We need a 10-litre crop-spraying quadcopter for small farms and contractors who treat terraces, paddies and orchard edges where a tractor can't go. One person drives out in a pickup, fills up, sprays and moves on. We expect to sell about 400 a year. I'd like parts and assembly to stay under $3,000 each, battery not counted.

It carries 10 litres, so 10 kg, and should hover ten minutes with a full tank. It has to use the pack our customers already own: 44.4 V, 16 Ah, 154 x 194 x 66 mm, 4 kg. Try hard to keep take-off weight under 25 kg, because above that the operator's paperwork gets worse. A full tank should be sprayed out in under five minutes, over a strip at least 3 m wide when flying 1.5 m over the crop. People pour from a bucket, so give them an opening of at least 75 mm with whatever filter you put in it. The pilot needs to see ahead, and to work at dusk.

For transport it must go into a crate 900 mm square and 700 mm high, with the tank and battery still on, and nobody should need a tool to pack or unpack it. It will live in spray drift and dust and get wiped down, though not hosed or dunked. Crashes will happen: a customer must be able to change a blade or a broken arm beside the field with ordinary hand tools.

---

**Ten minutes from one pack**

The pack holds 44.4 × 16 = 710 Wh. If I use 80% of it, ten minutes leaves 3.4 kW for hover. That sets the propellers. For a given thrust, power falls as the diameter grows, so I take 30-inch two-blade propellers, 762 mm across. At 66 N each they need 2.5 N m at 2,800 rpm. With 24-inch ones the power rises by 762/610, from the 3.62 kW I expect to 4.52 kW, and the hover drops to 7.5 minutes.

My mass budget is frame 6.5, drives 4.5, electronics 0.5 and battery 4 kg: 15.5 kg dry. With 10 kg of liquid that is already 25.5 kg. Carbon arms, plates and legs would help most, but laid-up spars mean much handwork on 1,600 arms a year, and the cost aim decides against them. I build the structure in aluminium and pay in weight. Adding up the pieces gives about 17.7 kg without leads, an estimate to be checked on a scale. I size everything for 27.7 kg, which is 68 N a rotor, or about 70 N on the most loaded one.

Each rotor is driven directly by a 100 rpm/V outrunner, bought as stator and magnet ring, rated 3 N m and 5 N m at peak. The worst hover torque is 2.5 × 70/66 = 2.65 N m, 88% of the rating. Full thrust is 135 N at 4,000 rpm and takes the whole 5 N m. Four rotors could then lift 540 N, twice the weight; the flight controller caps them together at 408 N. The rating depends on cooling, so the bell's lid is a fan of twelve spokes under a thin cover. It draws air through the 2.5 mm gap over the pod, up through the winding and out at the rim.

**Getting 2.15 m of rotors into a 0.9 m crate**

The rotor axes stand 695 mm from the centre, 983 mm from their neighbours, so the discs pass 221 mm apart. Even without blades that is too wide for the crate, so the arms fold. Folding straight up at 420 mm from the centre would put the rotor's hub 454 + 275 = 729 mm high, over the limit. Folding downward would swing the nozzle, 281 mm under the arm, to 139 mm from the centre and into the tank. So each arm turns about an upright pin beside its axis, by 135°, all the same way round. The rotors come to 321 mm from the middle. The blades fold too, and their outermost edge lies at 321 + 36 + 38 = 395 mm.

The pin alone would leave play. A sleeve, M45 x 3, therefore screws over both hinge halves and wedges them on a 6° cone. It takes five turns by hand. An O-ring under it resists shaking loose. There is no catch, and an arm whose sleeve has run back can fold in flight: a shake test must show that it stays tight, and a mark, still to be drawn, that it is home.

At full thrust the fold carries 135 × 0.275 = 37 N m. The outer arm is 7075 tube, 35 x 1 mm. Where the hinge's spigot ends inside it, the stress is 135 × 208/883 = 32 MPa. The inner arm changes from a 42 x 41 mm rounded square at the body to a 36 mm round spigot, with a 1.6 mm wall over most of its length. A plain tube to the centre would be cheaper, but in its clamp only friction and one small screw would keep the rotor upright. That hollow, tapered shape suits investment casting in A356-T6. At the spigot, bored 31 mm, it sees 135 × 397/2,060 = 26 MPa.

**The body and what hangs from it**

Two 2 mm plates of laser-cut 7075 stand 48 mm apart and hold the arm roots between extruded clamp halves. The arm's moment becomes a push in one plate and a pull in the other: 135 × 563/50 = 1.5 kN. Two 4 mm dowels per arm carry it, so the clamp screws need only 1.2 N m and don't dent the thin casting. The dowel holes are reamed through both plates together, so the plates stay a pair.

The pack is 66 mm high and won't go between the plates. I put it in a tray on top of the tank, close to the aircraft's middle, where it slides in from the rear under the body with 61 mm above it. Two straps and two padded stops hold it.

The tank hangs between four splayed legs of 20 x 1 mm tube. It is rotationally moulded HDPE: one hollow piece, from a mould that 400 a year can pay for. Its threaded inserts sit in blind bosses, so no screw pierces the wall. The inserts wander as the tank shrinks, so one hole locates the battery plate, and slots and oversize holes take up the rest. The filler neck and outlet are turned and welded in.

For spraying, a boom would be one more thing to fold. Instead, one nozzle hangs on a rod under each motor and folds with the arm. Four size-015 tips pass about 0.6 L/min each at 3 bar, 2.4 L/min together. A bought 12 V diaphragm pump on the left front leg gives 5 L/min open.

**Processes**

The canopy, lower shell and camera housing are injection moulded, as are the skid tees and the blades, the last two in glass-filled nylon. Root clamps, leg clamps, saddles and leg beams are sawn from extrusions, so one section serves many pieces. Hinges, sockets, shafts and motor bases are turned, and milled where they aren't round; motor pods and blade holders are milled from the block. Flat metal is laser-cut; flat pieces of foam and rubber are die-cut.

**Leads and hoses through the fold**

Hover takes 3,620/44.4 = 82 A, and full thrust would take about 220 A, which the thrust cap holds to about 151 A. The current passes an anti-spark plug on the right rear leg and a heavy-copper board on the bottom plate. From there a pair runs inside each arm to the speed controller under its motor. The plug on that pair measures 15.6 x 8.2 mm and passes an 18 mm way through the hinge. A coil in the inner arm gives the 50 mm of lead that folding takes. The spray hoses run under the arms, tied on both sides of the fold.

**Assembly and repair**

Each drive is built first, then clamped and pinned on its tube; the finished arms are laid between the plates. Shell, legs, tank, pump and nozzles follow, then the electronics, canopy and propellers. To change an arm, take off the canopy and lift the deck to reach the plug and signal lead. Free the hose, slacken four clamp screws, take out the stop screw and draw the arm out through its rubber collar. A blade comes off with its top strap, which four screws hold.

**Check against the brief**

- 10 litres: met. The tank holds 11.5 L to the brim.
- Take-off under 25 kg: missed. About 27.7 kg plus leads. A 7-litre fill would leave only 0.3 kg for the leads. I see no cheap cure. Will the buyer take the heavier paperwork, or fill 6 litres? That leaves 1.3 kg for the leads and for heavier motors and propellers; the scale must show whether it is enough.
- Ten minutes' hover: missed. 568 Wh/3.4 kW is just ten minutes. At 68 N a rotor the propellers take 4 × 2.58 N m × 298 rad/s = 3.1 kW of that, so motors and controllers must reach 90%, with nothing in hand for the pump or the leads' weight. Together they usually give about 85%: 3.62 kW and 9.4 minutes. Larger propellers must close the gap, driven by a stronger motor that has passed a heat run at hover torque; both add weight.
- Customers' pack: met in size and voltage. The model takes a QS8-S plug; the buyer must say whether the pack has one. At full thrust it would have to give 220/16 = 14 times its capacity, which an old pack may not. If it sags, the aircraft can fall, so the flight controller caps the four rotors' thrust together at 1.5 times the weight, 408 N. That takes 82 × 1.5 × √1.5 = 151 A, still 9.4 times the capacity. Tests must show how worn a pack may be and still give it.
- Tank empty in five minutes: 4.2 minutes by nozzle rating; to be tested with the hoses' losses and the pump's flow at 3 bar.
- 3 m strip: to be tested. All four nozzles are clamped square, with their fans across the flight path; one turned by 85° would spray almost along it and leave its side thin.
- Filling: met, 83 mm at the strainer's mouth against the 75 asked. The basket narrows to 67 mm at the mesh, so how fast a bucket can be poured has to be tested.
- View and dusk work: a camera between two lamps in the nose; range to be tested.
- Crate: met with the 30-inch propellers, 790 x 770 mm and 626 mm high at the antenna tips. The larger ones must be checked folded.
- No tools to pack: met. Nothing in the hinges latches the folded arms, and they could swing onto fingers during lifting, so a 3 m webbing strap, 20 mm wide with a cam buckle, must come with each aircraft; it isn't in the model yet. It goes round the four motor pods, about 2.6 m, and holds the arms in, since they open outward. Until it is buckled they still swing, so it goes on before anyone lifts.
- Spray and dust: to be tested. Laps, collars and grommets shed spray, but the body is not sealed, and the motors draw outside air through their windings.
- Field repair: met with hex keys, small spanners, new cable ties and threadlocker. Blades are balanced in pairs, so both are changed.
- $3,000: not costed; parts and assembly must be priced before release. Metal instead of carbon, shared extrusions and the rotationally moulded tank serve it.

Other weak spots: the motor's 3 N m is unmeasured and leaves 12% in hover. At 4,000 rpm the motor's own voltage is 40 V, so full thrust can't be counted on late in the flight. There is no wired stop; the pilot disarms by radio. Whoever fills the tank reaches between the rotors, so a sealed rocker switch in the shell's tail keeps the flight controller from arming meanwhile. Once armed, the controller ignores it, so that a knock or a broken lead can't stop the rotors in the air. The hand that reaches for the switch therefore still relies on the radio alone. That stays open: the controller must also disarm itself after landing, and the position lamps must show it from outside the rotors.

Open points, not yet in the model that follows:
- Holding up release: propellers and motors, test of the thrust cap on worn packs, lock sleeves, packing strap, disarming after landing, cost.
- For the buyer to answer: weight or fill; the pack's plug.

design.py (build123d, millimetres) builds the pieces and their assembly, and ends with product, the parts list, where each made piece names the folder of its shop programs. Its other words: bodies: what moves as one, the first standing still; joins: how the copies of a body hold; joints: a tree, each at 0 in the pose drawn; stops: copies that meet at the end of a range; cables: drawn only; order: each copy with the way it comes from, and how far; show: about six seconds of the product at work; carries: the load of its use; yearly: how many are made in a year; spec: the ratings, loads, sizes and flows of such a product; drives: what moves each axis; tools: tool points with their payload; balances: it walks, flies, swims or balances; tolerances: datums, sizes and fits that matter, by piece. Part 1 of 4:

FILE: design.py
import functools
import math

from build123d import *


# ---- Layout
ARM_Z = 454  # arm axes over the floor
ROTOR_R = 695  # rotor axes from the centre
ARM_ANGLES = (315, 45, 135, 225)  # front right, rear right, rear left, front left
SPINS = (-1, 1, -1, 1)  # seen from above, 1 is anticlockwise
ROTOR_ANGLES = (45, -50, 0, -38)
CLEAR = {3: 3.4, 4: 4.5, 5: 5.5}  # clearance holes, ISO 273
PITCH = {3: 0.5, 4: 0.7, 5: 0.8}  # coarse threads, ISO 261
UP, DOWN = (Align.CENTER, Align.CENTER, Align.MIN), (Align.CENTER, Align.CENTER, Align.MAX)

# ---- Shells: outlines as (distance from the middle, height over the arm axes)
SHELL_WALL = 2
SHELL_ROUND = SHELL_WALL / 2  # of the inside corners
SHELL_FLOOR = -40
NOSE_LINE = ((165, SHELL_FLOOR), (173, -33), (175.7, -16), (176, 0), (175.6, 16), (159, 63), (122, 89), (40, 109))  # the tail is alike
SIDE_LINE = ((142, SHELL_FLOOR), (151, -33), (152.7, -16), (153, 0), (152.2, 46), (144, 59), (64, 88))
CORNER_LINE = ((159, SHELL_FLOOR), (167.4, -33), (168.7, -16), (169, 0), (168.6, 16), (160.4, 50), (152, 59), (84, 88))
RIDGE_SIDE = ((96, 26), (92, 62), (46, 109))
RIDGE_CORNER = ((165, 26), (160.4, 50), (157, 63), (120, 89), (70, 109))
RECESS_LINE = ((170, -44), (171, 0), (170.6, 16), (164, 52))  # the camera's recess in the nose
RECESS_FLANK, FLANK_ANGLE = ((125.5, -44), (127.5, 0), (126, 52)), 27
SCOOP_LINE, SCOOP_SIDE = ((36, 111), (140, 80), (140, 120), (36, 120)), ((36, 76), (46, 122))  # the sunk panel on the crown
LAP_H, LAP_PLAY = 5, 0.1  # the canopy's rim laps over a tongue of the lower shell, which locates it and sheds water
WINDOW_W, WINDOW_H, WINDOW_R = 61, 58, 10  # arm windows
SHUT_OFF = 3.5  # the edges of the arm windows and of the vent's loop lean where the halves of their moulds shut on each other
SOCKET_HOLE, GAITER_D, GAITER_T, GAITER_GRIP = 37, 47, 3, 0.7  # a rubber gaiter, stretched by a twentieth, closes each hole round its leg socket
DRAIN_D, SHELL_DRAINS = 2.5, ((0, -100), (0, 100))
WELL_D, WELL_MOUTH = 12, 15  # screw wells in the lower shell
ANTENNA_Y, ANTENNA_Z, SMA_HOLE = 25, -8, 6.5  # SMA bulkhead
ANTENNA_OUT, ANTENNA_H, SMA_L, SMA_NUT = 36, 180, 11.5, 2
SWITCH_SLOT, SWITCH_BEZEL, SWITCH_L, SWITCH_Z = (19, 13), (21, 15), 14, -10  # the lockout switch, in the tail

# ---- Frame
PLATE_T = 2
CLAMP_H = 24  # half of the room between the plates
DECK_Z = CLAMP_H + PLATE_T  # outer faces of the plates
PLATE_X, PLATE_Y, PLATE_CORNER = 142, 161, 158
TOP_WINDOWS = ((0, 0, 116, 116), (0, 0, 184, 92), (0, 111, 96, 46), (0, -103, 96, 30))  # x, y, length, width: over the plugs and the power board, and to save weight
BEAM_WEB, BEAM_BOSS, BEAM_HOLE_Z = 2, 8, 8  # the beams that tie the leg sockets to both plates
BEAM_PORT_Y, BEAM_PORT_D, BEAM_THREAD = 14, 6, 8  # two screws hold each beam on the bottom plate
CLAMP_FROM, CLAMP_TO, CLAMP_W, CLAMP_GAP, CLAMP_WALL = 107, 157, 64, 0.3, 1.6
CLAMP_BOLTS = [(r, side * 26.5) for r in (115, 149) for side in (-1, 1)]  # tightened to 1.2 N m: more dents the arm's thin wall
STOP_R = 132  # the screw that sets an arm's depth
CLAMP_PINCH = 0.04  # each half is so much shallower than the arm
CLAMP_PINS, DOWEL_D, DOWEL_L = [(STOP_R, side * 26.5) for side in (-1, 1)], 4, 55  # dowels through both plates and both halves take the 1.5 kN of shear
DOWEL_PRESS, DOWEL_SLIP = DOWEL_D - 0.02, DOWEL_D + 0.05  # the two plates are reamed together and stay a pair
CLAMP_PIN_HOLE = DOWEL_D + 0.1  # any clamp half goes on any pair of dowels
CLINCH_HOLE = 5.4  # M4 self-clinching nuts: with its four screws slack and its stop screw out, an arm draws out through its collar
SPACER_D, SPACER_THREAD = 7, 12
SPACERS = [(sx * x, sy * y) for x, y in ((40, 143), (129, 70)) for sx in (-1, 1) for sy in (-1, 1)]
BLOCK, BLOCK_L, BLOCK_END, BLOCK_SCREW, BLOCK_THREAD = 10, 20, 150.5, 136, 8  # the blocks that the canopy is screwed to
BLOCK_YS = (-52, 0, 52)
BLOCK_Z = CLAMP_H - BLOCK / 2
BOTTOM_WINDOWS = ((0, 104, 96, 60), (0, -104, 96, 60), (0, 0, 80, 80))
DECK_SIZE, DECK_T, DECK_LIFT, STUD_L = (150, 190), 2, 12, 8
DECK_POSTS = [(sx * 66, sy * 56) for sx in (-1, 1) for sy in (-1, 1)]
DECK_SLOTS = ((0, 42, 60, 12), (0, -42, 60, 12), (44, 0, 12, 44), (-44, 0, 12, 44))  # x, y, length, width: for leads
BOARD_SIZE, BOARD_T, BOARD_LIFT, BOARD_TURN = (88, 88), 2, 6, -45  # turned so that an edge faces each arm
BOARD_POSTS = [(sx * 38, sy * 38) for sx in (-1, 1) for sy in (-1, 1)]
XT60_FROM, XT60_TO, XT60_PINS, XT60_PITCH, XT30_PITCH = 28, 45, 30, 7.2, 5  # a socket in the middle of each edge
BOARD_MAIN = ((-1, 17), (17, -1))  # battery plus and minus
TERMINAL, TERMINAL_H, TERMINAL_PINS, TERMINAL_PITCH, TERMINAL_PIN, TERMINAL_HOLE = 13, 10, 5, 2.54, 1.12, 1.5  # M5 press-fit terminals: the corners of their square pins bite into the plating
CABLE_LUG_T, CABLE_LUG_L, CABLE_LUG_D = 2, 24, 9
MAIN_D, MAIN_PITCH, ARM_LEAD_D, SIGNAL_D = 8.5, 9.5, 4.2, 2.2  # silicone leads of 6 and 12 AWG, and signal leads
BOARD_AUX = ((-22, -22), (22, -22))  # XT30 sockets: power module, pump controller
MAIN_HOLE, MAIN_HOLE_D = (92, 0), 24  # the battery leads' way through plate and shell
PUMP_HOLE, PUMP_HOLE_D = (-95, 0), 9
GOVERNOR_AT, GOVERNOR_EARS = (0, -126), 57  # the pump controller, on the top plate

# ---- Arms: sections of the inner arm as (distance from the centre, width, height, corner radius)
SPAR_W, SPAR_H, SPAR_R, SPAR_DRAFT = 42, 41, 7, 1.5
SPAR_FROM, SPAR_TO, SPIGOT_D, SPIGOT_ROOT = 97, 344, 36, 0.8
FOLD_R, FOLD_Y, FOLD_ANGLE = 420, 14, 135  # the upright pivot beside the arm's axis
ROOT_END = -122  # of the hinge's inner half, from the pivot
SPAR = ((SPAR_FROM, SPAR_W, SPAR_H, SPAR_R), (180, SPAR_W, SPAR_H, SPAR_R), (255, 40, 39, 11), (FOLD_R + ROOT_END, 38, 38, 18))
SPAR_WALL, SPIGOT_BORE = 1.6, 31  # the wall thickens toward the spigot, which bears 26 MPa at full thrust
SPAR_ROOM = (*[(x, w - 2 * SPAR_WALL, h - 2 * SPAR_WALL, r - SPAR_WALL) for x, w, h, r in (*SPAR[:3], (282, 38.5, 38, 15.5))],
             *[(x, SPIGOT_BORE, SPIGOT_BORE, 15) for x in (SPAR[-1][0] - 2, SPAR_TO)])
COLLAR_FROM, COLLAR_LIP, COLLAR_TO, COLLAR_LIP_W = 162, 165.5, 176, 66
BARREL_D, LOCK_D, LOCK_PITCH, LOCK_TURNS = 41, 45, 3, 5  # M45 x 3
LOCK_THREAD = (-64, -41)
RELIEF_TO, TAIL_X, TAIL_Y = -36, -26, -7  # the outer half's tail lies in the inner half
CONE_ANGLE, CONE_TO = 6, -10  # the sleeve seats on a cone over tail and inner half, and wedges the tail onto its stop
LEAD_IN_ANGLE, TAIL_LEAD_IN, SLEEVE_LEAD_IN = 15, 4, 1  # they draw in an arm that is 5 degrees short of straight
CONE, LEAD_IN = math.tan(math.radians(CONE_ANGLE)), math.tan(math.radians(LEAD_IN_ANGLE))
RING_R = LOCK_D / 2 + CONE * (CONE_TO - TAIL_X)
DRAG_CORD, DRAG_GROOVE, SLEEVE_BORE = 2.5, (-34, -30.6), 45.4  # an O-ring, squeezed by an eighth, keeps the sleeve from shaking loose
KNUCKLE_R, TONGUE, LUG, CUT_BACK = 7, 7.5, 15, 11  # tongue, pin and fork share the arm's bending with the locked tail
LUG_PLAY = 0.1  # between each lug and its bush; the locked sleeve takes it up
PIN_D, PIN_THREAD, PIN_BUSH_D, PIN_BUSH_L, PIN_FLANGE_D, PIN_FLANGE_T = 6, 9.5, 8, 7, 12, 1  # hardened ISO 7379 shoulder screw in two flanged bushes
FORK = TONGUE + PIN_FLANGE_T + LUG_PLAY
WAY_D, WAY_Y, LINER_D, GROOVE_D = 18, TAIL_Y, 20, 20.6  # the leads' way through hinge and pod, which their XT60 plug passes; it is lined where they slide
ROOT_FLOOR, TIP_FLOOR, TIP_BORE, WAY_TO = -31, 16, 29, 24
TONGUE_R = 2.5 * ARM_LEAD_D  # folded, the leads bend round the tongue by three diameters
BRAID_D, BUNG_T, BUNG_GRIP = 9, 8, 0.4  # the leads lie in a braided sleeve; slit bungs and bushes grip it and close the arm
COIL_R, COIL_FROM, COIL_PITCH, COIL_TURNS = 10, 130, 76, 3  # it is coiled in the inner arm: the coil gives the 50 mm that the fold takes, and draws them back
TIP_SCREW_X = 47
SLEEVE_D, SLEEVE_FROM, SLEEVE_TO, SLEEVE_THREAD_TO = 52, -66, -12, -42
ROOT_SCREW_X = SLEEVE_FROM - LOCK_TURNS * LOCK_PITCH - 5.5 / 2  # two M3 screws pin the inner arm, and their heads end the sleeve's way back
TUBE_D, TUBE_WALL = 35, 1
TUBE_FROM, TIP_SPIGOT_TO = 27, 67
POD_SEAT = -45  # where the tube ends, from the rotor axis
TUBE_L = ROTOR_R + POD_SEAT - FOLD_R - TUBE_FROM
CLOCK_X, CLOCK_HOLE, TIP_SCREW_HOLE = -78, 4.05, 3.05  # screws in reamed holes at both ends of the tube set the rotor upright and keep it on
# turned outlines: (radius, place along the axis)
ROOT_OUT = ((BARREL_D / 2 - 0.8, ROOT_END), (BARREL_D / 2, ROOT_END + 0.8), (BARREL_D / 2, LOCK_THREAD[0] - 2), (LOCK_D / 2, LOCK_THREAD[0]), (LOCK_D / 2, LOCK_THREAD[1]), (BARREL_D / 2, LOCK_THREAD[1]),
            (BARREL_D / 2, RELIEF_TO), (LOCK_D / 2, RELIEF_TO), (LOCK_D / 2, DRAG_GROOVE[0]), (BARREL_D / 2, DRAG_GROOVE[0]), (BARREL_D / 2, DRAG_GROOVE[1]), (LOCK_D / 2, DRAG_GROOVE[1]),
            (LOCK_D / 2, TAIL_X), (RING_R, CONE_TO), (RING_R, KNUCKLE_R))
ROOT_IN = ((SPIGOT_D / 2 + 0.75, ROOT_END), (SPIGOT_D / 2 + 0.15, ROOT_END + 0.8), (SPIGOT_D / 2 + 0.15, ROOT_FLOOR))
TIP_OUT = ((LOCK_D / 2 + (CONE - LEAD_IN) * TAIL_LEAD_IN, TAIL_X), (LOCK_D / 2 + CONE * TAIL_LEAD_IN, TAIL_X + TAIL_LEAD_IN), (RING_R, CONE_TO), (RING_R, -5), (22, -3), (22, 18), (19.5, TUBE_FROM),
           (TUBE_D / 2 - TUBE_WALL - 0.05, TUBE_FROM), (TUBE_D / 2 - TUBE_WALL - 0.05, TIP_SPIGOT_TO - 0.8), (TUBE_D / 2 - TUBE_WALL - 0.85, TIP_SPIGOT_TO))
SLEEVE_OUT = ((23.5, SLEEVE_FROM), (SLEEVE_D / 2, SLEEVE_FROM + 6), (SLEEVE_D / 2, SLEEVE_TO - 1.5), (SLEEVE_D / 2 - 0.8, SLEEVE_TO))
SEAT_R = LOCK_D / 2 + CONE * (SLEEVE_TO - SLEEVE_LEAD_IN - TAIL_X)
SLEEVE_IN = ((LOCK_D / 2, SLEEVE_FROM), (LOCK_D / 2, SLEEVE_THREAD_TO), (SLEEVE_BORE / 2, SLEEVE_THREAD_TO), (SLEEVE_BORE / 2, TAIL_X + (SLEEVE_BORE - LOCK_D) / 2 / CONE),
             (SEAT_R, SLEEVE_TO - SLEEVE_LEAD_IN), (SEAT_R + LEAD_IN * SLEEVE_LEAD_IN, SLEEVE_TO))

# ---- Drive: heights over the arm's axis, x outward from the rotor axis
POD_D, POD_TOP, POD_BOTTOM, POD_DECK = 86, 10, -16, 6
POD_RIM, BASE_D = 8.5, 48  # cooling air comes in over the rim, under the bell
NECK_END, NECK_W, NECK_BLEND, KEEL_R, KEEL_TO = -90, 42, 16, 20, -44
LUG_W, LUG_TO, LUG_H, SPLIT = 53, -67, 6, 0.3
POD_BOLTS = [(x, side * 22.5) for x in (-84, -73) for side in (-1, 1)]
POD_ROOM_D, POD_BOSS_R, POD_WAY_Z, BUSH_L, POD_DRAIN_X, SEAT_LEAD_IN = 81, 4.5, -4, 7, 37, 0.5
COVER_BOLT_R, BASE_BOLT_R, LAMP_HOLE_X = 38, 17, -30
PHASE_X, PHASE_SLOT, PHASE_PITCH = 31, (10, 24, 3.2), 6  # the motor's plug passes this slot, and a grommet closes it
CAP_WINDOWS, CAP_WINDOW = (-78, -60), (16, 8)
COVER_OUT = ((15.5, -23), (22, -18), (42, -18), (42, POD_BOTTOM), (33.4, POD_BOTTOM), (33.4, -15.4), (33, -15))
ROD_BOLT_R = 12.5
BEARING_BORE, BEARING_D, BEARING_W = 12, 24, 6  # 6901, sealed on both sides
PILOT_D, BASE_FROM, STATOR_Z, BASE_TO, STATOR_BORE, STATOR_D, STATOR_H = 27, 7, 14.5, 37, 42, 81, 20
BASE_THREAD, BASE_HOLLOW_D, BASE_HOLLOW_L, BASE_HOLLOW_ANGLE = 10, 6, 23, 31  # blind holes beside the screws save weight
BASE_OUT = ((PILOT_D / 2 - 0.45, BASE_FROM), (PILOT_D / 2 - 0.05, BASE_FROM + 0.4), (PILOT_D / 2 - 0.05, POD_TOP), (BASE_D / 2, POD_TOP), (BASE_D / 2, STATOR_Z), (STATOR_BORE / 2 - 0.02, STATOR_Z),
            (STATOR_BORE / 2 - 0.02, BASE_TO - 0.6), (STATOR_BORE / 2 - 0.62, BASE_TO))
BEARING_SEAT, FLOAT_SEAT = BEARING_D - 0.01, BEARING_D + 0.01  # the lower bearing is fixed, K7; the upper one floats, H7
PRELOAD_ROOM = 1  # for the wave spring under the upper bearing
PRELOAD_Z = BASE_TO - BEARING_W - PRELOAD_ROOM
BASE_IN = ((BEARING_SEAT / 2 + 0.3, BASE_FROM), (BEARING_SEAT / 2, BASE_FROM + 0.3), (BEARING_SEAT / 2, BASE_FROM + BEARING_W), (10.5, BASE_FROM + BEARING_W), (10.5, PRELOAD_Z),
           (FLOAT_SEAT / 2, PRELOAD_Z), (FLOAT_SEAT / 2, BASE_TO - 0.3), (FLOAT_SEAT / 2 + 0.3, BASE_TO))
BELL_D, YOKE_BORE, BELL_FROM, LID_Z, LID_UNDER, LID_TOP, BELL_TOP = 87, 84.6, 11, 39, 39, 44, 45
VANES, VANE_W, FAN_HUB_D, VENT_Z = 12, 3, 46, 40.5  # the lid's spokes are a radial fan: they draw air up through the winding and throw it out under the cover
LID_OUT = ((YOKE_BORE / 2 - 0.42, 36), (YOKE_BORE / 2 - 0.02, 36.4), (YOKE_BORE / 2 - 0.02, LID_Z), (BELL_D / 2, LID_Z), (BELL_D / 2, LID_TOP))
LID_IN = ((40, 36), (40, LID_UNDER), (BEARING_BORE / 2 - 0.015, LID_UNDER), (BEARING_BORE / 2 - 0.015, LID_TOP - 0.5), (BEARING_BORE / 2 + 0.485, LID_TOP))
SHAFT_HEAD_D, SHAFT_HEAD_H, SHAFT_FROM, SHAFT_THREAD = 16, 2, BASE_FROM + 0.3, 12
SHAFT_OUT = ((BEARING_BORE / 2 - 0.5, SHAFT_FROM), (BEARING_BORE / 2, SHAFT_FROM + 1), (BEARING_BORE / 2, BELL_TOP), (SHAFT_HEAD_D / 2 - 0.03, BELL_TOP),
             (SHAFT_HEAD_D / 2 - 0.03, BELL_TOP + SHAFT_HEAD_H - 0.5), (SHAFT_HEAD_D / 2 - 0.53, BELL_TOP + SHAFT_HEAD_H))  # js5 in the bearings
THRUST_T = 2  # the washer under the lower bearing, DIN 7349
SPACER_RING = (12.2, 15.5)  # bore and outside of the rings between the bearings' inner races

# ---- Propeller, 30 x 10.5 inch: 66 N at 2800 rpm and 2.5 N m in hover, 135 N at 4000 rpm and 5 N m
# Blades are weighed and paired within 10 g mm; each bell is balanced with putty between its spokes.
PIVOT_X, ROOT_D, ROOT_T = 36, 30, 9  # the eye bears 2.1 kN at full thrust, 14 MPa
CORE_R, CORE_W, CORE_WEB, CORE_DRAFT = 10, 2.6, 4.4, 3  # the eye is cored out to a boss, a web and a rim
CORE_SLOTS, CORE_SLOT_L, CORE_SLOT_Z = ((15.5, -11), (19.5, -5.5), (21, 0), (19.5, 5.5), (15.5, 11)), 13, -0.5  # and the shank from below
SHIM_D, SHIM_T, PIVOT_PAD_D, BLADE_PLAY = 26, 0.5, 28, 0.35  # wide washers between pads keep the blade from rocking; the spring takes up the play, which leaves a damp blade free to swing
PIVOT_D, PIVOT_BORE, PIVOT_SEAT, WAVE_ROOM, WAVE_ROOM_D = 10, 5.1, 1, 1, 19  # each blade turns on a bush, braked by a spring washer of two waves that is 2 high when free
CAMBER = 0.03  # of the chord
HOLDER_T, HOLDER_W, HOLDER_BLOCK, FLUTE_D, STRAP_T, STRAP_WAIST = 7.5, 20, (40, 18), 15, 3, 18
HOLDER_BOLTS = [(sx * 11, sy * 15) for sx in (-1, 1) for sy in (-1, 1)]
EAR_D, STRAP_BOLT_X = 9, 15
HOLDER_H = HOLDER_T + BLADE_PLAY + ROOT_T + 2 * SHIM_T
WAVE_Z = HOLDER_T + BLADE_PLAY - WAVE_ROOM
PIVOT_L = HOLDER_H - WAVE_Z + PIVOT_SEAT
PIVOT_OUT = ((PIVOT_D / 2 - 0.32, 0), (PIVOT_D / 2 - 0.02, 0.3), (PIVOT_D / 2 - 0.02, PIVOT_L - 0.3), (PIVOT_D / 2 - 0.32, PIVOT_L))
BLADE_Z = BELL_TOP + HOLDER_H - SHIM_T - ROOT_T / 2
SHANK_L = 16
# sections from the pivot: place, leading edge, trailing edge, twist, thickness, rise; the tip turns up in a winglet
BLADE = ((SHANK_L, ROOT_D / 2, -ROOT_D / 2, 0, ROOT_T - 0.1, 0), (32, 16, -19, 12, 6, -0.8), (55, 20, -30, 20, 4.8, -1.2), (85, 25, -37, 18, 4.4, -1.2), (130, 26, -38, 14, 4, -0.4), (190, 24, -33, 10.5, 3.4, 1),
         (260, 19, -26, 8.5, 2.8, 2.2), (315, 13, -20, 7, 2.3, 3), (338, 8, -17, 6.5, 2, 3.4), (342, 6, -17, 6.5, 2.1, 4.1), (345, 2, -17, 6.5, 2.2, 5.6))
_reach = (PIVOT_X - HOLDER_BLOCK[0] / 2, HOLDER_BLOCK[1] / 2)
BLADE_SWING = round(180 - math.degrees(math.atan2(_reach[1], _reach[0]) + math.asin(ROOT_D / 2 / math.hypot(*_reach))))  # until the shank meets the holder

# ---- Drop rods
ROD_D, ROD_WALL, ROD_TOP, ROD_END, ROD_HOSE_Z, ROD_HOSE_D, ROD_HOSE_ANGLE = 14, 1, -32, -219, -104, 7, 45
PAD_T, PAD_D = 3, 33
SOCKET_OUT = ((8.7, -74), (9.5, -73.2), (9.5, -29), (16.5, -29), (16.5, -26))
SOCKET_IN = ((ROD_D / 2 + 0.45, -74), (ROD_D / 2 + 0.05, -73.6), (ROD_D / 2 + 0.05, ROD_TOP), (4, ROD_TOP), (4, -26))
NOZZLE_TOP, VALVE_Z, NOZZLE_CAP_Z, NOZZLE_TIP_Z = -201, -233, -255, -281
PINCH_Y, PINCH_Z, PINCH_W = 12.5, NOZZLE_TOP - 4, 7  # the screw that clamps a nozzle on its rod
VALVE_ANGLES = (180, 180, 0, 0)  # the fans spread across the flight path

# ---- Landing gear
LEG_D, LEG_WALL, SPLAY_X, SPLAY_Y = 20, 1, 20, 8
SKID_X, TEE_Y, SKID_L, FOAM_D, FOAM_FROM = 259, 92, 624, 48, 115
FOAM_BORE = LEG_D - 1  # pushed on
SKID_CHAMFER = 0.3  # inside and outside at both ends
SKID_Z = FOAM_D / 2
LEG_SLOPE = Vector(math.tan(math.radians(SPLAY_X)), math.tan(math.radians(SPLAY_Y)), -1)
LEG_TILT = math.degrees(math.acos(1 / LEG_SLOPE.length))
LEG_RAKE = math.degrees(math.asin(LEG_SLOPE.Y / LEG_SLOPE.length))
LEG_SPAN = (ARM_Z - DECK_Z - SKID_Z) * LEG_SLOPE.length
LEG_SEAT, LEG_BOLT, TEE_SEAT = 19, 32, 13  # along the leg, from the plate and from the skid
LEG_L = LEG_SPAN - LEG_SEAT - TEE_SEAT
LEG_SOCKET_OUT = ((11.4, -52), (12, -51.4), (12, -23), (16, -19), (16, 7))
LEG_SOCKET_IN = ((LEG_D / 2 + 0.55, -52), (LEG_D / 2 + 0.05, -51.5), (LEG_D / 2 + 0.05, -LEG_SEAT))
LEG_SCREW_R = 9
LEG_SCREWS = [(LEG_SCREW_R * math.cos(math.radians(a)), LEG_SCREW_R * math.sin(math.radians(a))) for a in (0, 120, 240)]
LEG_THREAD = 9
TEE_D, TEE_RUN, TEE_H, TEE_EAR, TEE_BOLT_H, TEE_SLIT, TEE_SLIT_FROM, TEE_MOUTH_D = 26, 42, 46, 16, 39, 2, 27, 22
TEE_BORE = ((7.8, 3), (8, TEE_SEAT - 1.2), (LEG_D / 2 + 0.025, TEE_SEAT), (LEG_D / 2 + 0.025, TEE_H))
SADDLE_W, SADDLE_L, SADDLE_H, SADDLE_BOLT, CLAMP_CAP_H = 38, 20, 22, 14.5, 12.5
SADDLE_HOLE = 6.1  # oversize for M5: the inserts stray as the tank shrinks

# ---- Tank: outlines as (half width or y, height over the floor)
TANK_WALL, TANK_ROUND, TANK_TOP, TANK_PARTING, TANK_BOTTOM = 3, 7, 300, 246, 129  # 10 L stand 270 over the floor, under the mouths of all inserts; 11.5 L in all
TANK_FRONT = ((70, TANK_BOTTOM), (161, 232), (161, 260), (143, TANK_TOP))
TANK_SIDE = ((-152, TANK_TOP), (-152, 172), (-80, TANK_BOTTOM), (40, TANK_BOTTOM), (153, 190), (153, 268), (140, TANK_TOP))
TANK_CORNER = ((186, TANK_BOTTOM - 10), (186, TANK_TOP + 10))
TRAY_Z, LIP_Z, TRAY_DRAFT, SADDLE_Z = 279, 287, 23, 286
TRAY_PLAN, FRONT_LIP_PLAN = ((88, -109), (88, 114)), ((64, -165), (72, -89))
REAR_LIP_PLAN, CHANNEL_PLAN = ((91, 94), (91, 118), (112, 170)), ((22, 94), (22, 136), (36, 170))
GROOVES = ((-44, 12, 79, 5), (0, 8, 87, 3), (44, 12, 79, 5))  # x, half width, half length, depth
POCKET_PLAN, POCKET_DRAFT = ((20, -13), (20, 50)), 30
RIM_INSERTS = [(sx * 118, sy * 25) for sx in (-1, 1) for sy in (-1, 1)]
TRAY_INSERTS = [(-78, -99), (78, -99), (0, 131), (0, -99)]
INSERT_D, INSERT_L, INSERT_FLANGE, INSERT_FLANGE_D = 8, 14, 1, 10  # the wall closes over each insert in a blind boss; they are set hot rather than moulded in
FILLER_Y, FILLER_Z, FILLER_TILT, FILLER_HOLE = -222, 301, 15, 94
NECK_R, NECK_TOP, NECK_ROUND, NECK_FLARE, NECK_FLANK, NECK_ROOT = 60, 294, 5, 5, 68, (81, 90)
NECK_BOSS_R, BOSS_Z, BOSS_SLOPE = 55, 320, 27
NECK_CHIN = ((-290, 272), (-146, 176))
SUMP_Y, SUMP_D, SUMP_END_D, SUMP_Z, OUTLET_HOLE = -30, 84, 50, 106, 30
FILLER_D, FILLER_PITCH, FILLER_H = 110, 4, 21  # M110 x 4
FILLER_OUT = ((FILLER_HOLE / 2 - 0.6, -3), (FILLER_HOLE / 2 - 0.1, -2.5), (FILLER_HOLE / 2 - 0.1, 0), (FILLER_D / 2 - 2.5, 0), (FILLER_D / 2 - 2.5, 6), (FILLER_D / 2, 6), (FILLER_D / 2, FILLER_H - 2), (FILLER_D / 2 - 2, FILLER_H))
FILLER_IN = ((44, -3), (44, 3), (49.5, 3), (49.5, FILLER_H))
CAP_D, CAP_FROM, CAP_WALL, CAP_RECESS, GASKET_T, CAP_RIBS = 116, 2, 3, 0.6, 3, 24
GASKET_D, GASKET_W = FILLER_D + 0.5, 7
GASKET_SQUEEZE = 0.9  # of closed-cell foam: about 110 N, which a hand gives
CAP_UNDER = FILLER_H + GASKET_T - GASKET_SQUEEZE
VENT_Y, VENT_HOLE, VENT_TAB_W, VENT_LOOP_Y, VENT_LOOP_R, VENT_LOOP_T = 22, 8, 7, -16, 6, 1.5
# The outlet is welded in rather than screwed on
OUTLET_OUT = ((22, -21), (23.5, -19.5), (23.5, 0), (OUTLET_HOLE / 2 - 0.1, 0), (OUTLET_HOLE / 2 - 0.1, 2.5), (OUTLET_HOLE / 2 - 0.6, 3))
G_QUARTER, G_PITCH = 13.15, 1.337  # G1/4, ISO 228
SEAL_BORE, SEAL_CORD, SEAL_SEAT, SEAL_DEPTH = 13, 1.5, 16.8, 1.2  # the elbow's O-ring, squeezed by a fifth
ELBOW_THREAD = 9
OUTLET_IN = ((SEAL_SEAT / 2, OUTLET_OUT[0][1]), (SEAL_SEAT / 2, OUTLET_OUT[0][1] + SEAL_DEPTH), (G_QUARTER / 2, OUTLET_OUT[0][1] + SEAL_DEPTH), (G_QUARTER / 2, -8), (12, -8), (12, OUTLET_OUT[-1][1]))

# ---- Battery
PACK, PACK_Y = (154, 194, 66), (TRAY_INSERTS[2][1] + TRAY_INSERTS[3][1]) / 2  # two 6S 16 Ah blocks side by side, between two stops
MAT, MAT_T, MAT_YS = (140, 20), 3, (PACK_Y - 80, PACK_Y, PACK_Y + 80)  # foam strips grip the pack, and bear the plate clear of the straps
END_STOP, END_STOP_T, END_PAD = (30, 25, 15), 2, (30, 12)  # an angle's length, foot and height, and its pad
TRAY_PLATE_T, TRAY_PLATE_W, TRAY_PLATE_FROM, TRAY_PLATE_TO = 2, 172, -106, 110
TRAY_HOLE, SHORT_SLOT, LONG_SLOT = 5.8, 9, 12  # ISO 273 coarse: the front middle screw locates the plate, and slots in plate and stops take up the tank's shrinkage
STRAP_YS, STRAP_W, WEBBING_T, STRAP_SLOT_X = (PACK_Y - 50, PACK_Y + 50), 20, 1.5, PACK[0] / 2 + 2  # a loop of 460 leaves 140 to turn back through the buckle
POWER_Z = 340  # the main plug on the right rear leg

# ---- Pump, on the left front leg: x across, y to the rear, z up the leg
PUMP_Z, PUMP_X, PUMP_OFF, PUMP_CLAMPS = 115, 14, 26, (-37, 37)
BRACKET_T, BRACKET_FROM, BRACKET_TO, BRACKET_H, BRACKET_EAR, BRACKET_EAR_W = 3, -21, 50, 88, -52, 9
PUMP_FEET = [(PUMP_X + sx * 29, z) for sx in (-1, 1) for z in (-21, 1)]
PORT_Z, PORT_TO = 15, 42

# ---- Hoses and push-in fittings
HOSE_BORE = {6: 4, 8: 5, 12: 8}
PUSH_IN, FITTING_ARM, REDUCER_L = 14, 23, {12: 46, 8: 38}  # how deep a hose goes in; a fitting's reach; a reducer's length
ELBOW_DROP, ELBOW_BEARING = 19, 200
SPLITTER_X, SPLITTER_Y, SPLITTER_Z, SPLITTER_L, SPLITTER_PITCH = 158, -62, 353, 40, 13
CLIP_W, CLIP_X, LEAD_TIE_ZS = 7, 33, (352, 225)  # ear clamps on the pump's ports; ties on its lead
TIE_W, TIE_T, TUBE_TIE_R, ROOT_TIE_R, LEG_TIE_Z, TIE_BEARING = 4, 1, 520, 303, 322, 62

# ---- Control modules: place on the deck, size
CONTROLLER = ((0, 0), (72, 48, 22))
POWER_MODULE = ((-40, -72), (35, 44, 14))
BUS_HUB = ((40, -72), (35, 44, 12))
RECEIVER = ((0, 72), (70, 42, 18))
COMPASS_AT, COMPASS_D, COMPASS_MAST = (0, -72), 54, 34
GOVERNOR, GOVERNOR_EAR_T = (47, 34, 24), 2
ESC_D, ESC_FROM, ESC_TO, ESC_BOTTOM, ESC_TOP, PHASE_Z = 66, -26, 8, -14, 1, -7
ESC_SCREWS, ESC_SEAT, HEAT_PAD = ((0, -20), (0, 20)), -10.5, (30, 30, 1.2)  # it is screwed under the pod's deck, and a pad leads its heat into the cover

# ---- Camera module
CAMERA_W, CAMERA_H, CAMERA_DEPTH, CAMERA_Z = 106, 42, 36, -14
CAMERA_TILT = math.degrees(math.atan2(RECESS_LINE[1][0] - RECESS_LINE[0][0], -RECESS_LINE[0][1]))  # it lies on the recess's floor
CAMERA_BACK = -RECESS_LINE[1][0] - CAMERA_Z * math.tan(math.radians(CAMERA_TILT))
LAMP_X, LAMP_D, LENS_D = 33, 22, 17
CAMERA_SCREWS, CAMERA_EAR_X = ((-17, 8), (17, 8)), 12  # the screws are reached between the plates
CAMERA_HOLE_D = 9


def thread_holes(places, d, depth, plane):
    """Tapped blind holes at the major diameter, sunk into the plane, with the tap drill's run-on."""
    with BuildPart() as holes:
        with BuildSketch(plane):
            with Locations(*places):
                Circle(d / 2)
        extrude(amount=-depth)
        with BuildSketch(plane):
            with Locations(*places):
                Circle((d - PITCH[d]) / 2)
        extrude(amount=-depth - 3 * PITCH[d])
    return holes.part


def turned(outside, inside=(), axis=Axis.Z):
    """A round body from its outside and its bore, both listed the same way along the axis. A bore that stops short is blind."""
    inside = list(inside)
    if not inside:
        inside = [(0, outside[0][1]), (0, outside[-1][1])]
    elif inside[-1][1] != outside[-1][1]:
        inside += [(0, inside[-1][1]), (0, outside[-1][1])]
    corners = [*outside, *inside[::-1]]
    with BuildPart() as body:
        with BuildSketch(Plane.XZ if axis == Axis.Z else Plane.XY):
            with BuildLine():
                Polyline(*(corners if axis == Axis.Z else [(a, r) for r, a in corners]), close=True)
            make_face()
        revolve(axis=axis)
    return body.part


def outline(corners, inset=0, both_sides=False):
    """A face through the corners, drawn in by inset; both_sides mirrors them about the upright axis."""
    corners = [*corners, *[(-a, b) for a, b in corners[::-1]]] if both_sides else list(corners)
    if sum(a[0] * b[1] - a[1] * b[0] for a, b in zip(corners, corners[1:] + corners[:1])) < 0:
        corners.reverse()
    with BuildSketch() as face:
        with BuildLine():
            Polyline(*corners, close=True)
        make_face()
        if inset:
            offset(amount=-inset, kind=Kind.INTERSECTION)
    return face.sketch


def upright(angle):
    """The upright plane through the centre whose x points along that bearing."""
    return Plane.XZ.rotated((0, 0, angle))


def faceted(*views):
    """What outlines (bearing, face) have in common, each drawn right through."""
    with BuildPart() as body:
        for k, (angle, face) in enumerate(views):
            extrude(upright(angle) * face, amount=400, both=True, mode=Mode.INTERSECT if k else Mode.ADD)
    return body.part


def polar(r, angle, side=0):
    """A place in plan, r out along the bearing and side to the left of it."""
    c, s = math.cos(math.radians(angle)), math.sin(math.radians(angle))
    return (r * c - side * s, r * s + side * c)


def leg_point(sx, sy, z):
    """Where a leg's axis passes that height."""
    return Vector(sx * (SKID_X - (z - SKID_Z) * LEG_SLOPE.X), sy * (TEE_Y - (z - SKID_Z) * LEG_SLOPE.Y), z)


def leg_up(sx, sy):
    return Vector(-sx * LEG_SLOPE.X, -sy * LEG_SLOPE.Y, 1).normalized()


def leg_bearing(sx, sy):
    return math.degrees(math.atan2(sy * LEG_SLOPE.Y, sx * LEG_SLOPE.X))


def saddle_plane(sx, sy):
    """At a tank clamp: z up the leg, y out from the tank."""
    out = Vector(sx * math.cos(math.radians(SPLAY_X)), 0, math.sin(math.radians(SPLAY_X)))
    return Plane(leg_point(sx, sy, SADDLE_Z), x_dir=out.cross(leg_up(sx, sy)), z_dir=leg_up(sx, sy))


LEGS = ((1, -1), (1, 1), (-1, 1), (-1, -1))
LEG_TOPS = [tuple(leg_point(sx, sy, ARM_Z - DECK_Z))[:2] for sx, sy in LEGS]
LEG_SCREW_PLACES = [(top[0] + polar(x, leg_bearing(*leg), y)[0], top[1] + polar(x, leg_bearing(*leg), y)[1]) for leg, top in zip(LEGS, LEG_TOPS) for x, y in LEG_SCREWS]
CLAMP_BOLT_PLACES = [polar(r, a, side) for a in ARM_ANGLES for r, side in CLAMP_BOLTS]
BEAM_BOLTS = [place for place in LEG_SCREW_PLACES if place[0] > 0]
BEAM_X, BEAM_Y = min(((x, abs(y)) for x, y in BEAM_BOLTS), key=lambda place: place[1])  # the ends of the web
STOP_PLACES = [polar(STOP_R, a) for a in ARM_ANGLES]
DOWEL_PLACES = [polar(r, a, side) for a in ARM_ANGLES for r, side in CLAMP_PINS]
BEAM_PORTS = [(BEAM_X, side * BEAM_PORT_Y) for side in (-1, 1)]
BLOCK_PLACES = [(sx * BLOCK_SCREW, y) for sx in (-1, 1) for y in BLOCK_YS]
GOVERNOR_SCREWS = [(GOVERNOR_AT[0] + sx * GOVERNOR_EARS / 2, GOVERNOR_AT[1]) for sx in (-1, 1)]
FILLER = Plane((0, FILLER_Y, FILLER_Z)).rotated((FILLER_TILT, 0, 0))
SIDE_INSERTS = [Plane(saddle_plane(*leg).from_local_coords((x, -SADDLE_H - INSERT_FLANGE, 0)), z_dir=saddle_plane(*leg).y_dir) for leg in LEGS for x in (-SADDLE_BOLT, SADDLE_BOLT)]
TOP_INSERTS = [Plane((x, y, TANK_TOP)) for x, y in RIM_INSERTS] + [Plane((x, y, TRAY_Z)) for x, y in TRAY_INSERTS]


# ---------------------------------------------------------------- Body
@functools.cache
def skin(inset=0):
    """The body's faceted outside, or with inset the room in it."""
    nose = outline(NOSE_LINE, inset, True)
    corner, ridge_corner = outline(CORNER_LINE, inset, True), outline(RIDGE_CORNER, inset, True)
    recess, flank = (outline([*line, (220, line[-1][1]), (220, line[0][1])], -inset) for line in (RECESS_LINE, RECESS_FLANK))
    with BuildPart() as scoop:
        add(faceted((270, outline(SCOOP_LINE, -inset)), (0, outline(SCOOP_SIDE, -inset, True))))
        if not inset:
            fillet(scoop.faces().sort_by(Axis.Z)[0].edges().sort_by(SortBy.LENGTH)[-2:], SHELL_ROUND)
    with BuildPart() as body:
        add(faceted((90, nose), (0, outline(SIDE_LINE, inset, True)), (45, corner), (135, corner)))
        add(faceted((90, nose), (0, outline(RIDGE_SIDE, inset, True)), (45, ridge_corner), (135, ridge_corner)))
        add(faceted((270, recess), (270 - FLANK_ANGLE, flank), (270 + FLANK_ANGLE, flank)), mode=Mode.SUBTRACT)
        add(scoop.part, mode=Mode.SUBTRACT)
    return body.part


@functools.cache
def shell_room():
    """The room in the body, with its corners rounded."""
    with BuildPart() as room:
        add(skin(SHELL_WALL + SHELL_ROUND))
        offset(amount=SHELL_ROUND, kind=Kind.ARC)
    return room.part


def arm_windows():
    with BuildPart() as windows:
        for angle in ARM_ANGLES:
            with BuildSketch(Plane.YZ.rotated((0, 0, angle)).offset(PLATE_CORNER - 3)):
                add(spar_section(WINDOW_W, WINDOW_H, WINDOW_R, SHUT_OFF))
            extrude(amount=20)
    return windows.part


def lap(inset, high):
    """What lies inside the skin by inset, from the seam up to that height."""
    with BuildPart() as band:
        add(skin(inset))
        Box(400, 400, high, align=UP, mode=Mode.INTERSECT)
    return band.part


def tongue():
    with BuildPart() as rim:
        add(lap((SHELL_WALL + LAP_PLAY) / 2, LAP_H))
        extrude(section(shell_room(), Plane.XY), amount=LAP_H, dir=(0, 0, 1), mode=Mode.SUBTRACT)
        for angle in ARM_ANGLES[:2]:  # it ends square at the arm windows
            Box(400, WINDOW_W, LAP_H, rotation=(0, 0, angle), align=UP, mode=Mode.SUBTRACT)
    return rim.part


@functools.cache
def moulded_canopy():
    with BuildPart() as canopy:
        add(skin())
        split(bisect_by=Plane.XY, keep=Keep.TOP)
        add(shell_room(), mode=Mode.SUBTRACT)
        add(lap((SHELL_WALL - LAP_PLAY) / 2, LAP_H + 0.3), mode=Mode.SUBTRACT)
        add(arm_windows(), mode=Mode.SUBTRACT)
    return canopy.part


def make_canopy():
    with BuildPart() as canopy:
        add(moulded_canopy())
        with BuildSketch(Plane.YZ):
            with Locations(*[(y, BLOCK_Z) for y in BLOCK_YS]):
                Circle(CLEAR[3] / 2)
        extrude(amount=200, both=True, mode=Mode.SUBTRACT)  # screw holes
    return canopy.part


def wells(inset):
    """The screw wells that rise from the shell's floor to the standoffs under the bottom plate."""
    with BuildPart() as cones:
        with Locations(*[(x, y, SHELL_FLOOR + (inset or -1) / 2) for x, y in SPACERS]):
            Cone(WELL_MOUTH / 2 - SHELL_WALL + inset, WELL_D / 2 - SHELL_WALL + inset, -DECK_Z - BOARD_LIFT - SHELL_WALL + inset - SHELL_FLOOR - (inset or -1) / 2, align=UP)
        fillet(cones.edges().filter_by(GeomType.CIRCLE).group_by(Axis.Z)[-1], SHELL_ROUND + inset / 2)
    return cones.part


@functools.cache
def moulded_lower_shell():
    with BuildPart() as shell:
        add(skin())
        split(bisect_by=Plane.XY, keep=Keep.BOTTOM)
        add(shell_room(), mode=Mode.SUBTRACT)
        add(arm_windows(), mode=Mode.SUBTRACT)
        add(tongue())
        add(wells(SHELL_WALL))
        fillet([e for face in shell.faces().filter_by(Plane.XY) for wire in face.inner_wires() for e in wire.edges()], SHELL_ROUND)  # the wells' feet
        add(wells(0), mode=Mode.SUBTRACT)
        with BuildSketch(Plane.XY.offset(SHELL_FLOOR)):
            with Locations(*SPACERS):
                Circle(CLEAR[3] / 2)
            with Locations(*[tuple(leg_point(*leg, ARM_Z + SHELL_FLOOR + SHELL_WALL / 2))[:2] for leg in LEGS]):
                Circle(SOCKET_HOLE / 2)
            with Locations(MAIN_HOLE):
                Circle(MAIN_HOLE_D / 2)
            with Locations(PUMP_HOLE):
                Circle(PUMP_HOLE_D / 2)
            with Locations(*SHELL_DRAINS):
                Circle(DRAIN_D / 2)
        extrude(amount=-SHELL_FLOOR - DECK_Z, mode=Mode.SUBTRACT)
    return shell.part


def make_lower_shell():
    with BuildPart() as shell:
        add(moulded_lower_shell())
        with BuildSketch(Plane.YZ):
            with Locations((ANTENNA_Y, ANTENNA_Z)):
                Circle(SMA_HOLE / 2)
        extrude(amount=200, both=True, mode=Mode.SUBTRACT)
        with BuildSketch(Plane.XZ.offset(PLATE_Y + 3)):
            with Locations(*[(x, CAMERA_Z + z) for x, z in CAMERA_SCREWS]):
                Circle(CLEAR[3] / 2)
            with Locations((0, CAMERA_Z)):
                Circle(CAMERA_HOLE_D / 2)
        extrude(amount=15, mode=Mode.SUBTRACT)  # behind the camera
        with BuildSketch(Plane.XZ.offset(-PLATE_Y - 3)):
            with Locations((0, SWITCH_Z)):
                RectangleRounded(*SWITCH_SLOT, 1)
        extrude(amount=-15, mode=Mode.SUBTRACT)  # for the lockout switch
    return shell.part


def plate_outline(windows):
    reach = PLATE_CORNER * math.sqrt(2)
    with BuildSketch() as face:
        add(outline([(reach - PLATE_Y, -PLATE_Y), (PLATE_X, PLATE_X - reach), (PLATE_X, reach - PLATE_X), (reach - PLATE_Y, PLATE_Y)], 0, True))
        fillet(face.vertices(), 10)
        for x, y, length, width in windows:
            with Locations((x, y)):
                RectangleRounded(length, width, 14, mode=Mode.SUBTRACT)
    return face.sketch


def make_top_plate():
    with BuildPart() as plate:
        with BuildSketch():
            add(plate_outline(TOP_WINDOWS))
            with Locations(*DOWEL_PLACES):
                Circle(DOWEL_SLIP / 2, mode=Mode.SUBTRACT)
            with Locations(*CLAMP_BOLT_PLACES, *LEG_SCREW_PLACES):
                Circle(CLEAR[4] / 2, mode=Mode.SUBTRACT)
            with Locations(*SPACERS, *DECK_POSTS, *BLOCK_PLACES, *STOP_PLACES, *GOVERNOR_SCREWS):
                Circle(CLEAR[3] / 2, mode=Mode.SUBTRACT)
        extrude(amount=PLATE_T)
    return plate.part


def make_bottom_plate():
    with BuildPart() as plate:
        with BuildSketch():
            add(plate_outline(BOTTOM_WINDOWS))
            with Locations(MAIN_HOLE):
                Circle(MAIN_HOLE_D / 2, mode=Mode.SUBTRACT)
            with Locations(PUMP_HOLE):
                Circle(PUMP_HOLE_D / 2, mode=Mode.SUBTRACT)
            with Locations(*DOWEL_PLACES):
                Circle(DOWEL_PRESS / 2, mode=Mode.SUBTRACT)
            with Locations(*CLAMP_BOLT_PLACES):
                Circle(CLINCH_HOLE / 2, mode=Mode.SUBTRACT)
            with Locations(*LEG_SCREW_PLACES):
                Circle(CLEAR[4] / 2, mode=Mode.SUBTRACT)
            with Locations(*SPACERS, *[polar(x, BOARD_TURN, y) for x, y in BOARD_POSTS], *[(side * x, y) for x, y in BEAM_PORTS for side in (-1, 1)]):
                Circle(CLEAR[3] / 2, mode=Mode.SUBTRACT)
        extrude(amount=PLATE_T)
    return plate.part


def make_deck():
    with BuildPart() as deck:
        with BuildSketch():
            RectangleRounded(*DECK_SIZE, 16)
            for x, y, length, width in DECK_SLOTS:
                with Locations((x, y)):
                    SlotOverall(max(length, width), min(length, width), rotation=90 * (width > length), mode=Mode.SUBTRACT)
            with Locations(*DECK_POSTS):
                Circle(CLEAR[3] / 2, mode=Mode.SUBTRACT)
        extrude(amount=DECK_T)
    return deck.part


def make_power_board():
    with BuildPart() as board:
        with BuildSketch():
            RectangleRounded(*BOARD_SIZE, 4)
            with Locations(*BOARD_POSTS):
                Circle(3.2 / 2, mode=Mode.SUBTRACT)
            with Locations(*BOARD_MAIN):
                with GridLocations(TERMINAL_PITCH, TERMINAL_PITCH, TERMINAL_PINS, TERMINAL_PINS):
                    Circle(TERMINAL_HOLE / 2, mode=Mode.SUBTRACT)
            with PolarLocations(XT60_PINS, 4):
                with GridLocations(1, XT60_PITCH, 1, 2):
                    Circle(2.7 / 2, mode=Mode.SUBTRACT)
            with Locations(*BOARD_AUX):
                with GridLocations(XT30_PITCH, 1, 2, 1):
                    Circle(1.8 / 2, mode=Mode.SUBTRACT)
        extrude(amount=BOARD_T)
    return board.part


def spar_section(w, h, r, draft=SPAR_DRAFT):
    """A rounded square whose sides lean in from the parting line."""
    lean = h / 2 * math.tan(math.radians(draft))
    with BuildSketch() as face:
        add(outline([(w / 2 - lean, -h / 2), (w / 2, 0), (w / 2 - lean, h / 2)], 0, True))
        fillet([v for v in face.vertices() if abs(v.Y) > 1], r)
    return face.sketch

def clamp_section():
    """Half of an arm's root clamp, with a hollow beside the arm for the bolts."""
    cell = CLAMP_W / 2 - SPAR_W / 2 - 2 * CLAMP_WALL
    with BuildSketch() as face:
        with Locations((0, (CLAMP_H + CLAMP_GAP) / 2)):
            RectangleRounded(CLAMP_W, CLAMP_H - CLAMP_GAP, 0.8)
        add(spar_section(SPAR_W, SPAR_H - 2 * CLAMP_PINCH, SPAR_R), mode=Mode.SUBTRACT)
        with Locations(*[(side * (CLAMP_W / 2 - CLAMP_WALL - cell / 2), (CLAMP_H + CLAMP_GAP) / 2) for side in (-1, 1)]):
            RectangleRounded(cell, CLAMP_H - CLAMP_GAP - 2.5 * CLAMP_WALL, 1, mode=Mode.SUBTRACT)
    return face.sketch


def make_root_clamp():
    with BuildPart() as clamp:
        extrude(Plane.YZ.offset(CLAMP_FROM) * clamp_section(), amount=CLAMP_TO - CLAMP_FROM, dir=(1, 0, 0))
        with BuildSketch():
            with Locations(*CLAMP_BOLTS):
                Circle(CLEAR[4] / 2)
            with Locations(*CLAMP_PINS):
                Circle(CLAMP_PIN_HOLE / 2)
            with Locations((STOP_R, 0)):
                Circle(3 / 2)
        extrude(amount=CLAMP_H, mode=Mode.SUBTRACT)
    return clamp.part


def beam_section():
    """In plan: a boss for each screw of two leg sockets, a ring through each three, and a web with two screw ports between the rings."""
    with BuildSketch() as face:
        with Locations(*LEG_TOPS[:2]):
            Circle(LEG_SCREW_R + BEAM_WEB / 2)
            Circle(LEG_SCREW_R - BEAM_WEB / 2, mode=Mode.SUBTRACT)
        with Locations((BEAM_X, 0)):
            Rectangle(BEAM_WEB, 2 * BEAM_Y)
        with Locations(*BEAM_BOLTS):
            Circle(BEAM_BOSS / 2)
        with Locations(*BEAM_PORTS):
            Circle(BEAM_PORT_D / 2)
            Circle((3 - PITCH[3]) / 2, mode=Mode.SUBTRACT)
        with Locations(*BEAM_BOLTS):
            Circle(CLEAR[4] / 2, mode=Mode.SUBTRACT)
    return face.sketch


def make_leg_beam():
    with BuildPart() as beam:
        extrude(beam_section(), amount=CLAMP_H, both=True)
        with Locations((BEAM_X, 0, BEAM_HOLE_Z)):  # for an antenna's lead
            Cylinder(PUMP_HOLE_D / 2, 2 * BEAM_WEB, rotation=(0, 90, 0), mode=Mode.SUBTRACT)
        with Locations(*[(x, y, -CLAMP_H) for x, y in BEAM_PORTS]):
            Cylinder(3 / 2, BEAM_THREAD, align=UP, mode=Mode.SUBTRACT)
    return beam.part


def make_spacer():
    with BuildPart() as spacer:
        Cylinder(SPACER_D / 2, 2 * CLAMP_H)
        for way in (1, -1):
            add(thread_holes([(0, 0)], 3, SPACER_THREAD, Plane((0, 0, way * CLAMP_H), z_dir=(0, 0, way))), mode=Mode.SUBTRACT)
    return spacer.part


def make_canopy_block():
    with BuildPart() as block:
        Box(BLOCK_L, BLOCK, BLOCK, align=(Align.MAX, Align.CENTER, Align.CENTER))
        with Locations((BLOCK_SCREW - BLOCK_END, 0)):
            Cylinder(3 / 2, BLOCK, mode=Mode.SUBTRACT)
        add(thread_holes([(0, 0)], 3, BLOCK_THREAD, Plane.YZ), mode=Mode.SUBTRACT)
    return block.part


def make_arm_collar():
    with BuildPart() as collar:
        with BuildSketch(Plane.YZ.offset(COLLAR_FROM)):
            add(spar_section(WINDOW_W, WINDOW_H, WINDOW_R, SHUT_OFF))
        extrude(amount=COLLAR_TO - COLLAR_FROM)
        chamfer(collar.faces().sort_by(Axis.X)[-1].edges(), 5)
        with BuildSketch(Plane.YZ.offset(COLLAR_FROM)):
            RectangleRounded(COLLAR_LIP_W, WINDOW_H - 2 * WINDOW_R - 2, 2)  # the lip behind the shell
        extrude(amount=COLLAR_LIP - COLLAR_FROM)
        extrude(Plane.YZ.offset(COLLAR_FROM) * spar_section(SPAR_W, SPAR_H, SPAR_R), amount=COLLAR_TO - COLLAR_FROM, dir=(1, 0, 0), mode=Mode.SUBTRACT)
    return collar.part


def make_socket_gaiter():
    r = LEG_SOCKET_OUT[-1][0] - GAITER_GRIP
    with BuildPart() as gaiter:
        with BuildSketch():
            Circle(GAITER_D / 2)
            SlotOverall(2 * r * LEG_SLOPE.length, 2 * r, mode=Mode.SUBTRACT)
        extrude(amount=GAITER_T)
    return gaiter.part


def make_pad(length, width, thick=MAT_T):
    with BuildPart() as pad:
        with BuildSketch():
            RectangleRounded(length, width, 3)
        extrude(amount=thick)
    return pad.part


def camera_body(inset=0):
    """The camera housing's outside, or with inset its room; z points forward from the open back."""
    with BuildPart() as body:
        with BuildSketch():
            SlotOverall(CAMERA_W + 1.5 - 2 * inset, CAMERA_H + 1.5 - 2 * inset)
        extrude(amount=CAMERA_DEPTH - inset, taper=1.2)
        fillet(body.faces().sort_by(Axis.Z)[-1].edges(), 3.5 - inset)
    return body.part


def make_camera_housing():
    with BuildPart() as housing:
        add(camera_body())
        add(camera_body(SHELL_WALL), mode=Mode.SUBTRACT)
        with BuildSketch():
            with Locations(*[(side * CAMERA_EAR_X, CAMERA_H / 2 + 2.5) for side in (-1, 1)]):
                RectangleRounded(11, 6, 1.5)
        extrude(amount=2.5)
        with Locations(*CAMERA_SCREWS):  # bosses
            Cone(2.8, 3.3, CAMERA_DEPTH - 1, align=UP)
            Cone(1.2, 1.1, 10, align=UP, mode=Mode.SUBTRACT)
        with BuildSketch(Plane.XY.offset(CAMERA_DEPTH)):
            Circle(LENS_D / 2)
            with Locations((-LAMP_X, 0), (LAMP_X, 0)):
                Circle(LAMP_D / 2)
        extrude(amount=-SHELL_WALL, mode=Mode.SUBTRACT)
    return housing.part


# ---------------------------------------------------------------- Arms
@functools.cache
def spar_outside():
    with BuildPart() as spar:
        loft([Plane.YZ.offset(x) * spar_section(w, h, r) for x, w, h, r in SPAR], ruled=True)
        with BuildSketch(Plane.YZ.offset(SPAR[-1][0])):
            Circle(SPIGOT_D / 2)
        extrude(amount=SPAR_TO - SPAR[-1][0])
        chamfer(spar.faces().sort_by(Axis.X)[-1].edges(), 0.6)
        fillet(spar.faces().filter_by(Plane.YZ).sort_by(Axis.X)[-2].inner_wires()[0].edges(), SPIGOT_ROOT)
    return spar.part


@functools.cache
def spar_room():
    with BuildPart() as room:
        loft([Plane.YZ.offset(x) * spar_section(w, h, r) for x, w, h, r in SPAR_ROOM], ruled=True)
    return room.part


def make_inner_arm():
    with BuildPart() as arm:
        add(spar_outside())
        add(spar_room(), mode=Mode.SUBTRACT)
        with Locations((STOP_R, 0, SPAR_H / 2)):
            Cylinder(3.2 / 2, SPAR_H / 2, mode=Mode.SUBTRACT)
        with Locations((FOLD_R + ROOT_SCREW_X, 0, 0)):
            Cylinder(3.2 / 2, 2 * SPIGOT_D, rotation=(90, 0, 0), mode=Mode.SUBTRACT)
    return arm.part


def make_arm_bung():
    _, w, h, r = SPAR_ROOM[0]
    with BuildPart() as bung:
        with BuildSketch():
            add(spar_section(w + 2 * BUNG_GRIP, h + 2 * BUNG_GRIP, r + BUNG_GRIP))
            Circle(BRAID_D / 2, mode=Mode.SUBTRACT)
        extrude(amount=BUNG_T)
    return bung.part


def make_tube_bung():
    with BuildPart() as bung:
        with BuildSketch():
            Circle(TUBE_D / 2 - TUBE_WALL + BUNG_GRIP)
            with Locations((0, POD_WAY_Z)):
                Circle(BRAID_D / 2, mode=Mode.SUBTRACT)
        extrude(amount=BUNG_T)
    return bung.part


def bevel_point(reach, side):
    """A point on the face that stops the fold: side -1 on the inner half, 1 on the outer."""
    x, y = polar(reach, (180 - FOLD_ANGLE) / 2)
    return (side * x, FOLD_Y + y)


def knuckle_plan(side):
    """The plan of a hinge half: its body, bevelled to the fold's stop, and the knuckle round the pivot; the outer half's has a wide round for the leads."""
    throat = (KNUCKLE_R, FOLD_Y - TONGUE_R)
    foot = [(0, -30), (0, TAIL_Y), (KNUCKLE_R - 0.5, FOLD_Y - 2.5)] if side < 0 else [(TAIL_X, -30), (TAIL_X, TAIL_Y), (KNUCKLE_R, TAIL_Y), throat, (0, throat[1])]
    with BuildSketch() as plan:
        if side > 0:
            with Locations((0, FOLD_Y)):
                Circle(TONGUE_R)
            with Locations((0, FOLD_Y + KNUCKLE_R)):
                Rectangle(2 * TONGUE_R, 2 * TONGUE_R, align=Align.MAX, mode=Mode.INTERSECT)
        add(outline([*foot, (0, FOLD_Y), bevel_point(40, side), (side * 130, bevel_point(40, side)[1]), (side * 130, -30)]))
        with Locations((0, FOLD_Y)):
            Circle(KNUCKLE_R)
        for corner in [bevel_point(KNUCKLE_R, side)] + [throat] * (side > 0):
            fillet(plan.vertices().sort_by_distance((*corner, 0))[0], 4.1)
    return plan.sketch


def make_hinge_root():
    with BuildPart() as half:
        add(turned(ROOT_OUT, ROOT_IN, Axis.X))
        extrude(knuckle_plan(-1), amount=LOCK_D, both=True, mode=Mode.INTERSECT)
        with Locations((TAIL_X - 0.3, TAIL_Y, 0)):  # room for the tail
            Box(LOCK_D, LOCK_D, SLEEVE_D, align=(Align.MIN, Align.MAX, Align.CENTER), mode=Mode.SUBTRACT)
        with BuildSketch(Plane.YZ.offset(-CUT_BACK)):  # the fork
            Rectangle(SLEEVE_D, 2 * FORK)
            with Locations((0, LUG + 10), (0, -LUG - 10)):
                Rectangle(SLEEVE_D, 20)
        extrude(amount=CUT_BACK + KNUCKLE_R + 1, mode=Mode.SUBTRACT)
        with BuildSketch(Plane.YZ.offset(ROOT_FLOOR)):
            with Locations((WAY_Y, 0)):
                Circle(LINER_D / 2)
        extrude(amount=KNUCKLE_R - ROOT_FLOOR, mode=Mode.SUBTRACT)
        with Locations((0, FOLD_Y)):
            Cylinder(PIN_D / 2, LOCK_D, mode=Mode.SUBTRACT)
        with Locations((ROOT_SCREW_X, 0, 0)):
            Cylinder(3 / 2, LOCK_D, rotation=(90, 0, 0), mode=Mode.SUBTRACT)
    return half.part


def make_hinge_tip():
    with BuildPart() as half:
        add(turned(TIP_OUT, axis=Axis.X))
        for d, y, start, end in ((TIP_BORE, 0, TIP_FLOOR, TIP_SPIGOT_TO), (GROOVE_D, WAY_Y, TAIL_X, CUT_BACK), (WAY_D, WAY_Y, CUT_BACK, WAY_TO)):
            with BuildSketch(Plane.YZ.offset(start)):
                with Locations((y, 0)):
                    Circle(d / 2)
            extrude(amount=end - start, mode=Mode.SUBTRACT)
        extrude(knuckle_plan(1), amount=LOCK_D, both=True, mode=Mode.INTERSECT)
        with BuildSketch(Plane.XZ.offset(-TAIL_Y)):  # the tongue's flanks
            with Locations((CUT_BACK - 25, TONGUE + 15), (CUT_BACK - 25, -TONGUE - 15)):
                RectangleRounded(50, 30, 4)
        extrude(amount=-LOCK_D, mode=Mode.SUBTRACT)
        with Locations((0, FOLD_Y)):
            Cylinder(PIN_BUSH_D / 2, LOCK_D, mode=Mode.SUBTRACT)
        with Locations((TIP_SCREW_X, 0, 0)):
            Cylinder(3 / 2, LOCK_D, rotation=(90, 0, 0), mode=Mode.SUBTRACT)
    return half.part


def make_lock_sleeve():
    with BuildPart() as sleeve:
        add(turned(SLEEVE_OUT, SLEEVE_IN))
    return sleeve.part


def tube(d, wall, length):
    with BuildPart() as stock:
        with BuildSketch():
            Circle(d / 2)
            Circle(d / 2 - wall, mode=Mode.SUBTRACT)
        extrude(amount=length)
    return stock.part


def make_outer_arm():
    with BuildPart() as arm:
        add(tube(TUBE_D, TUBE_WALL, TUBE_L))
        with Locations((0, 0, TIP_SCREW_X - TUBE_FROM)):
            Cylinder(TIP_SCREW_HOLE / 2, 2 * TUBE_D, rotation=(90, 0, 0), mode=Mode.SUBTRACT)
        with Locations((TUBE_D / 2, 0, TUBE_L + CLOCK_X - POD_SEAT)):
            Cylinder(CLOCK_HOLE / 2, TUBE_D / 2, rotation=(0, 90, 0), mode=Mode.SUBTRACT)
    return arm.part
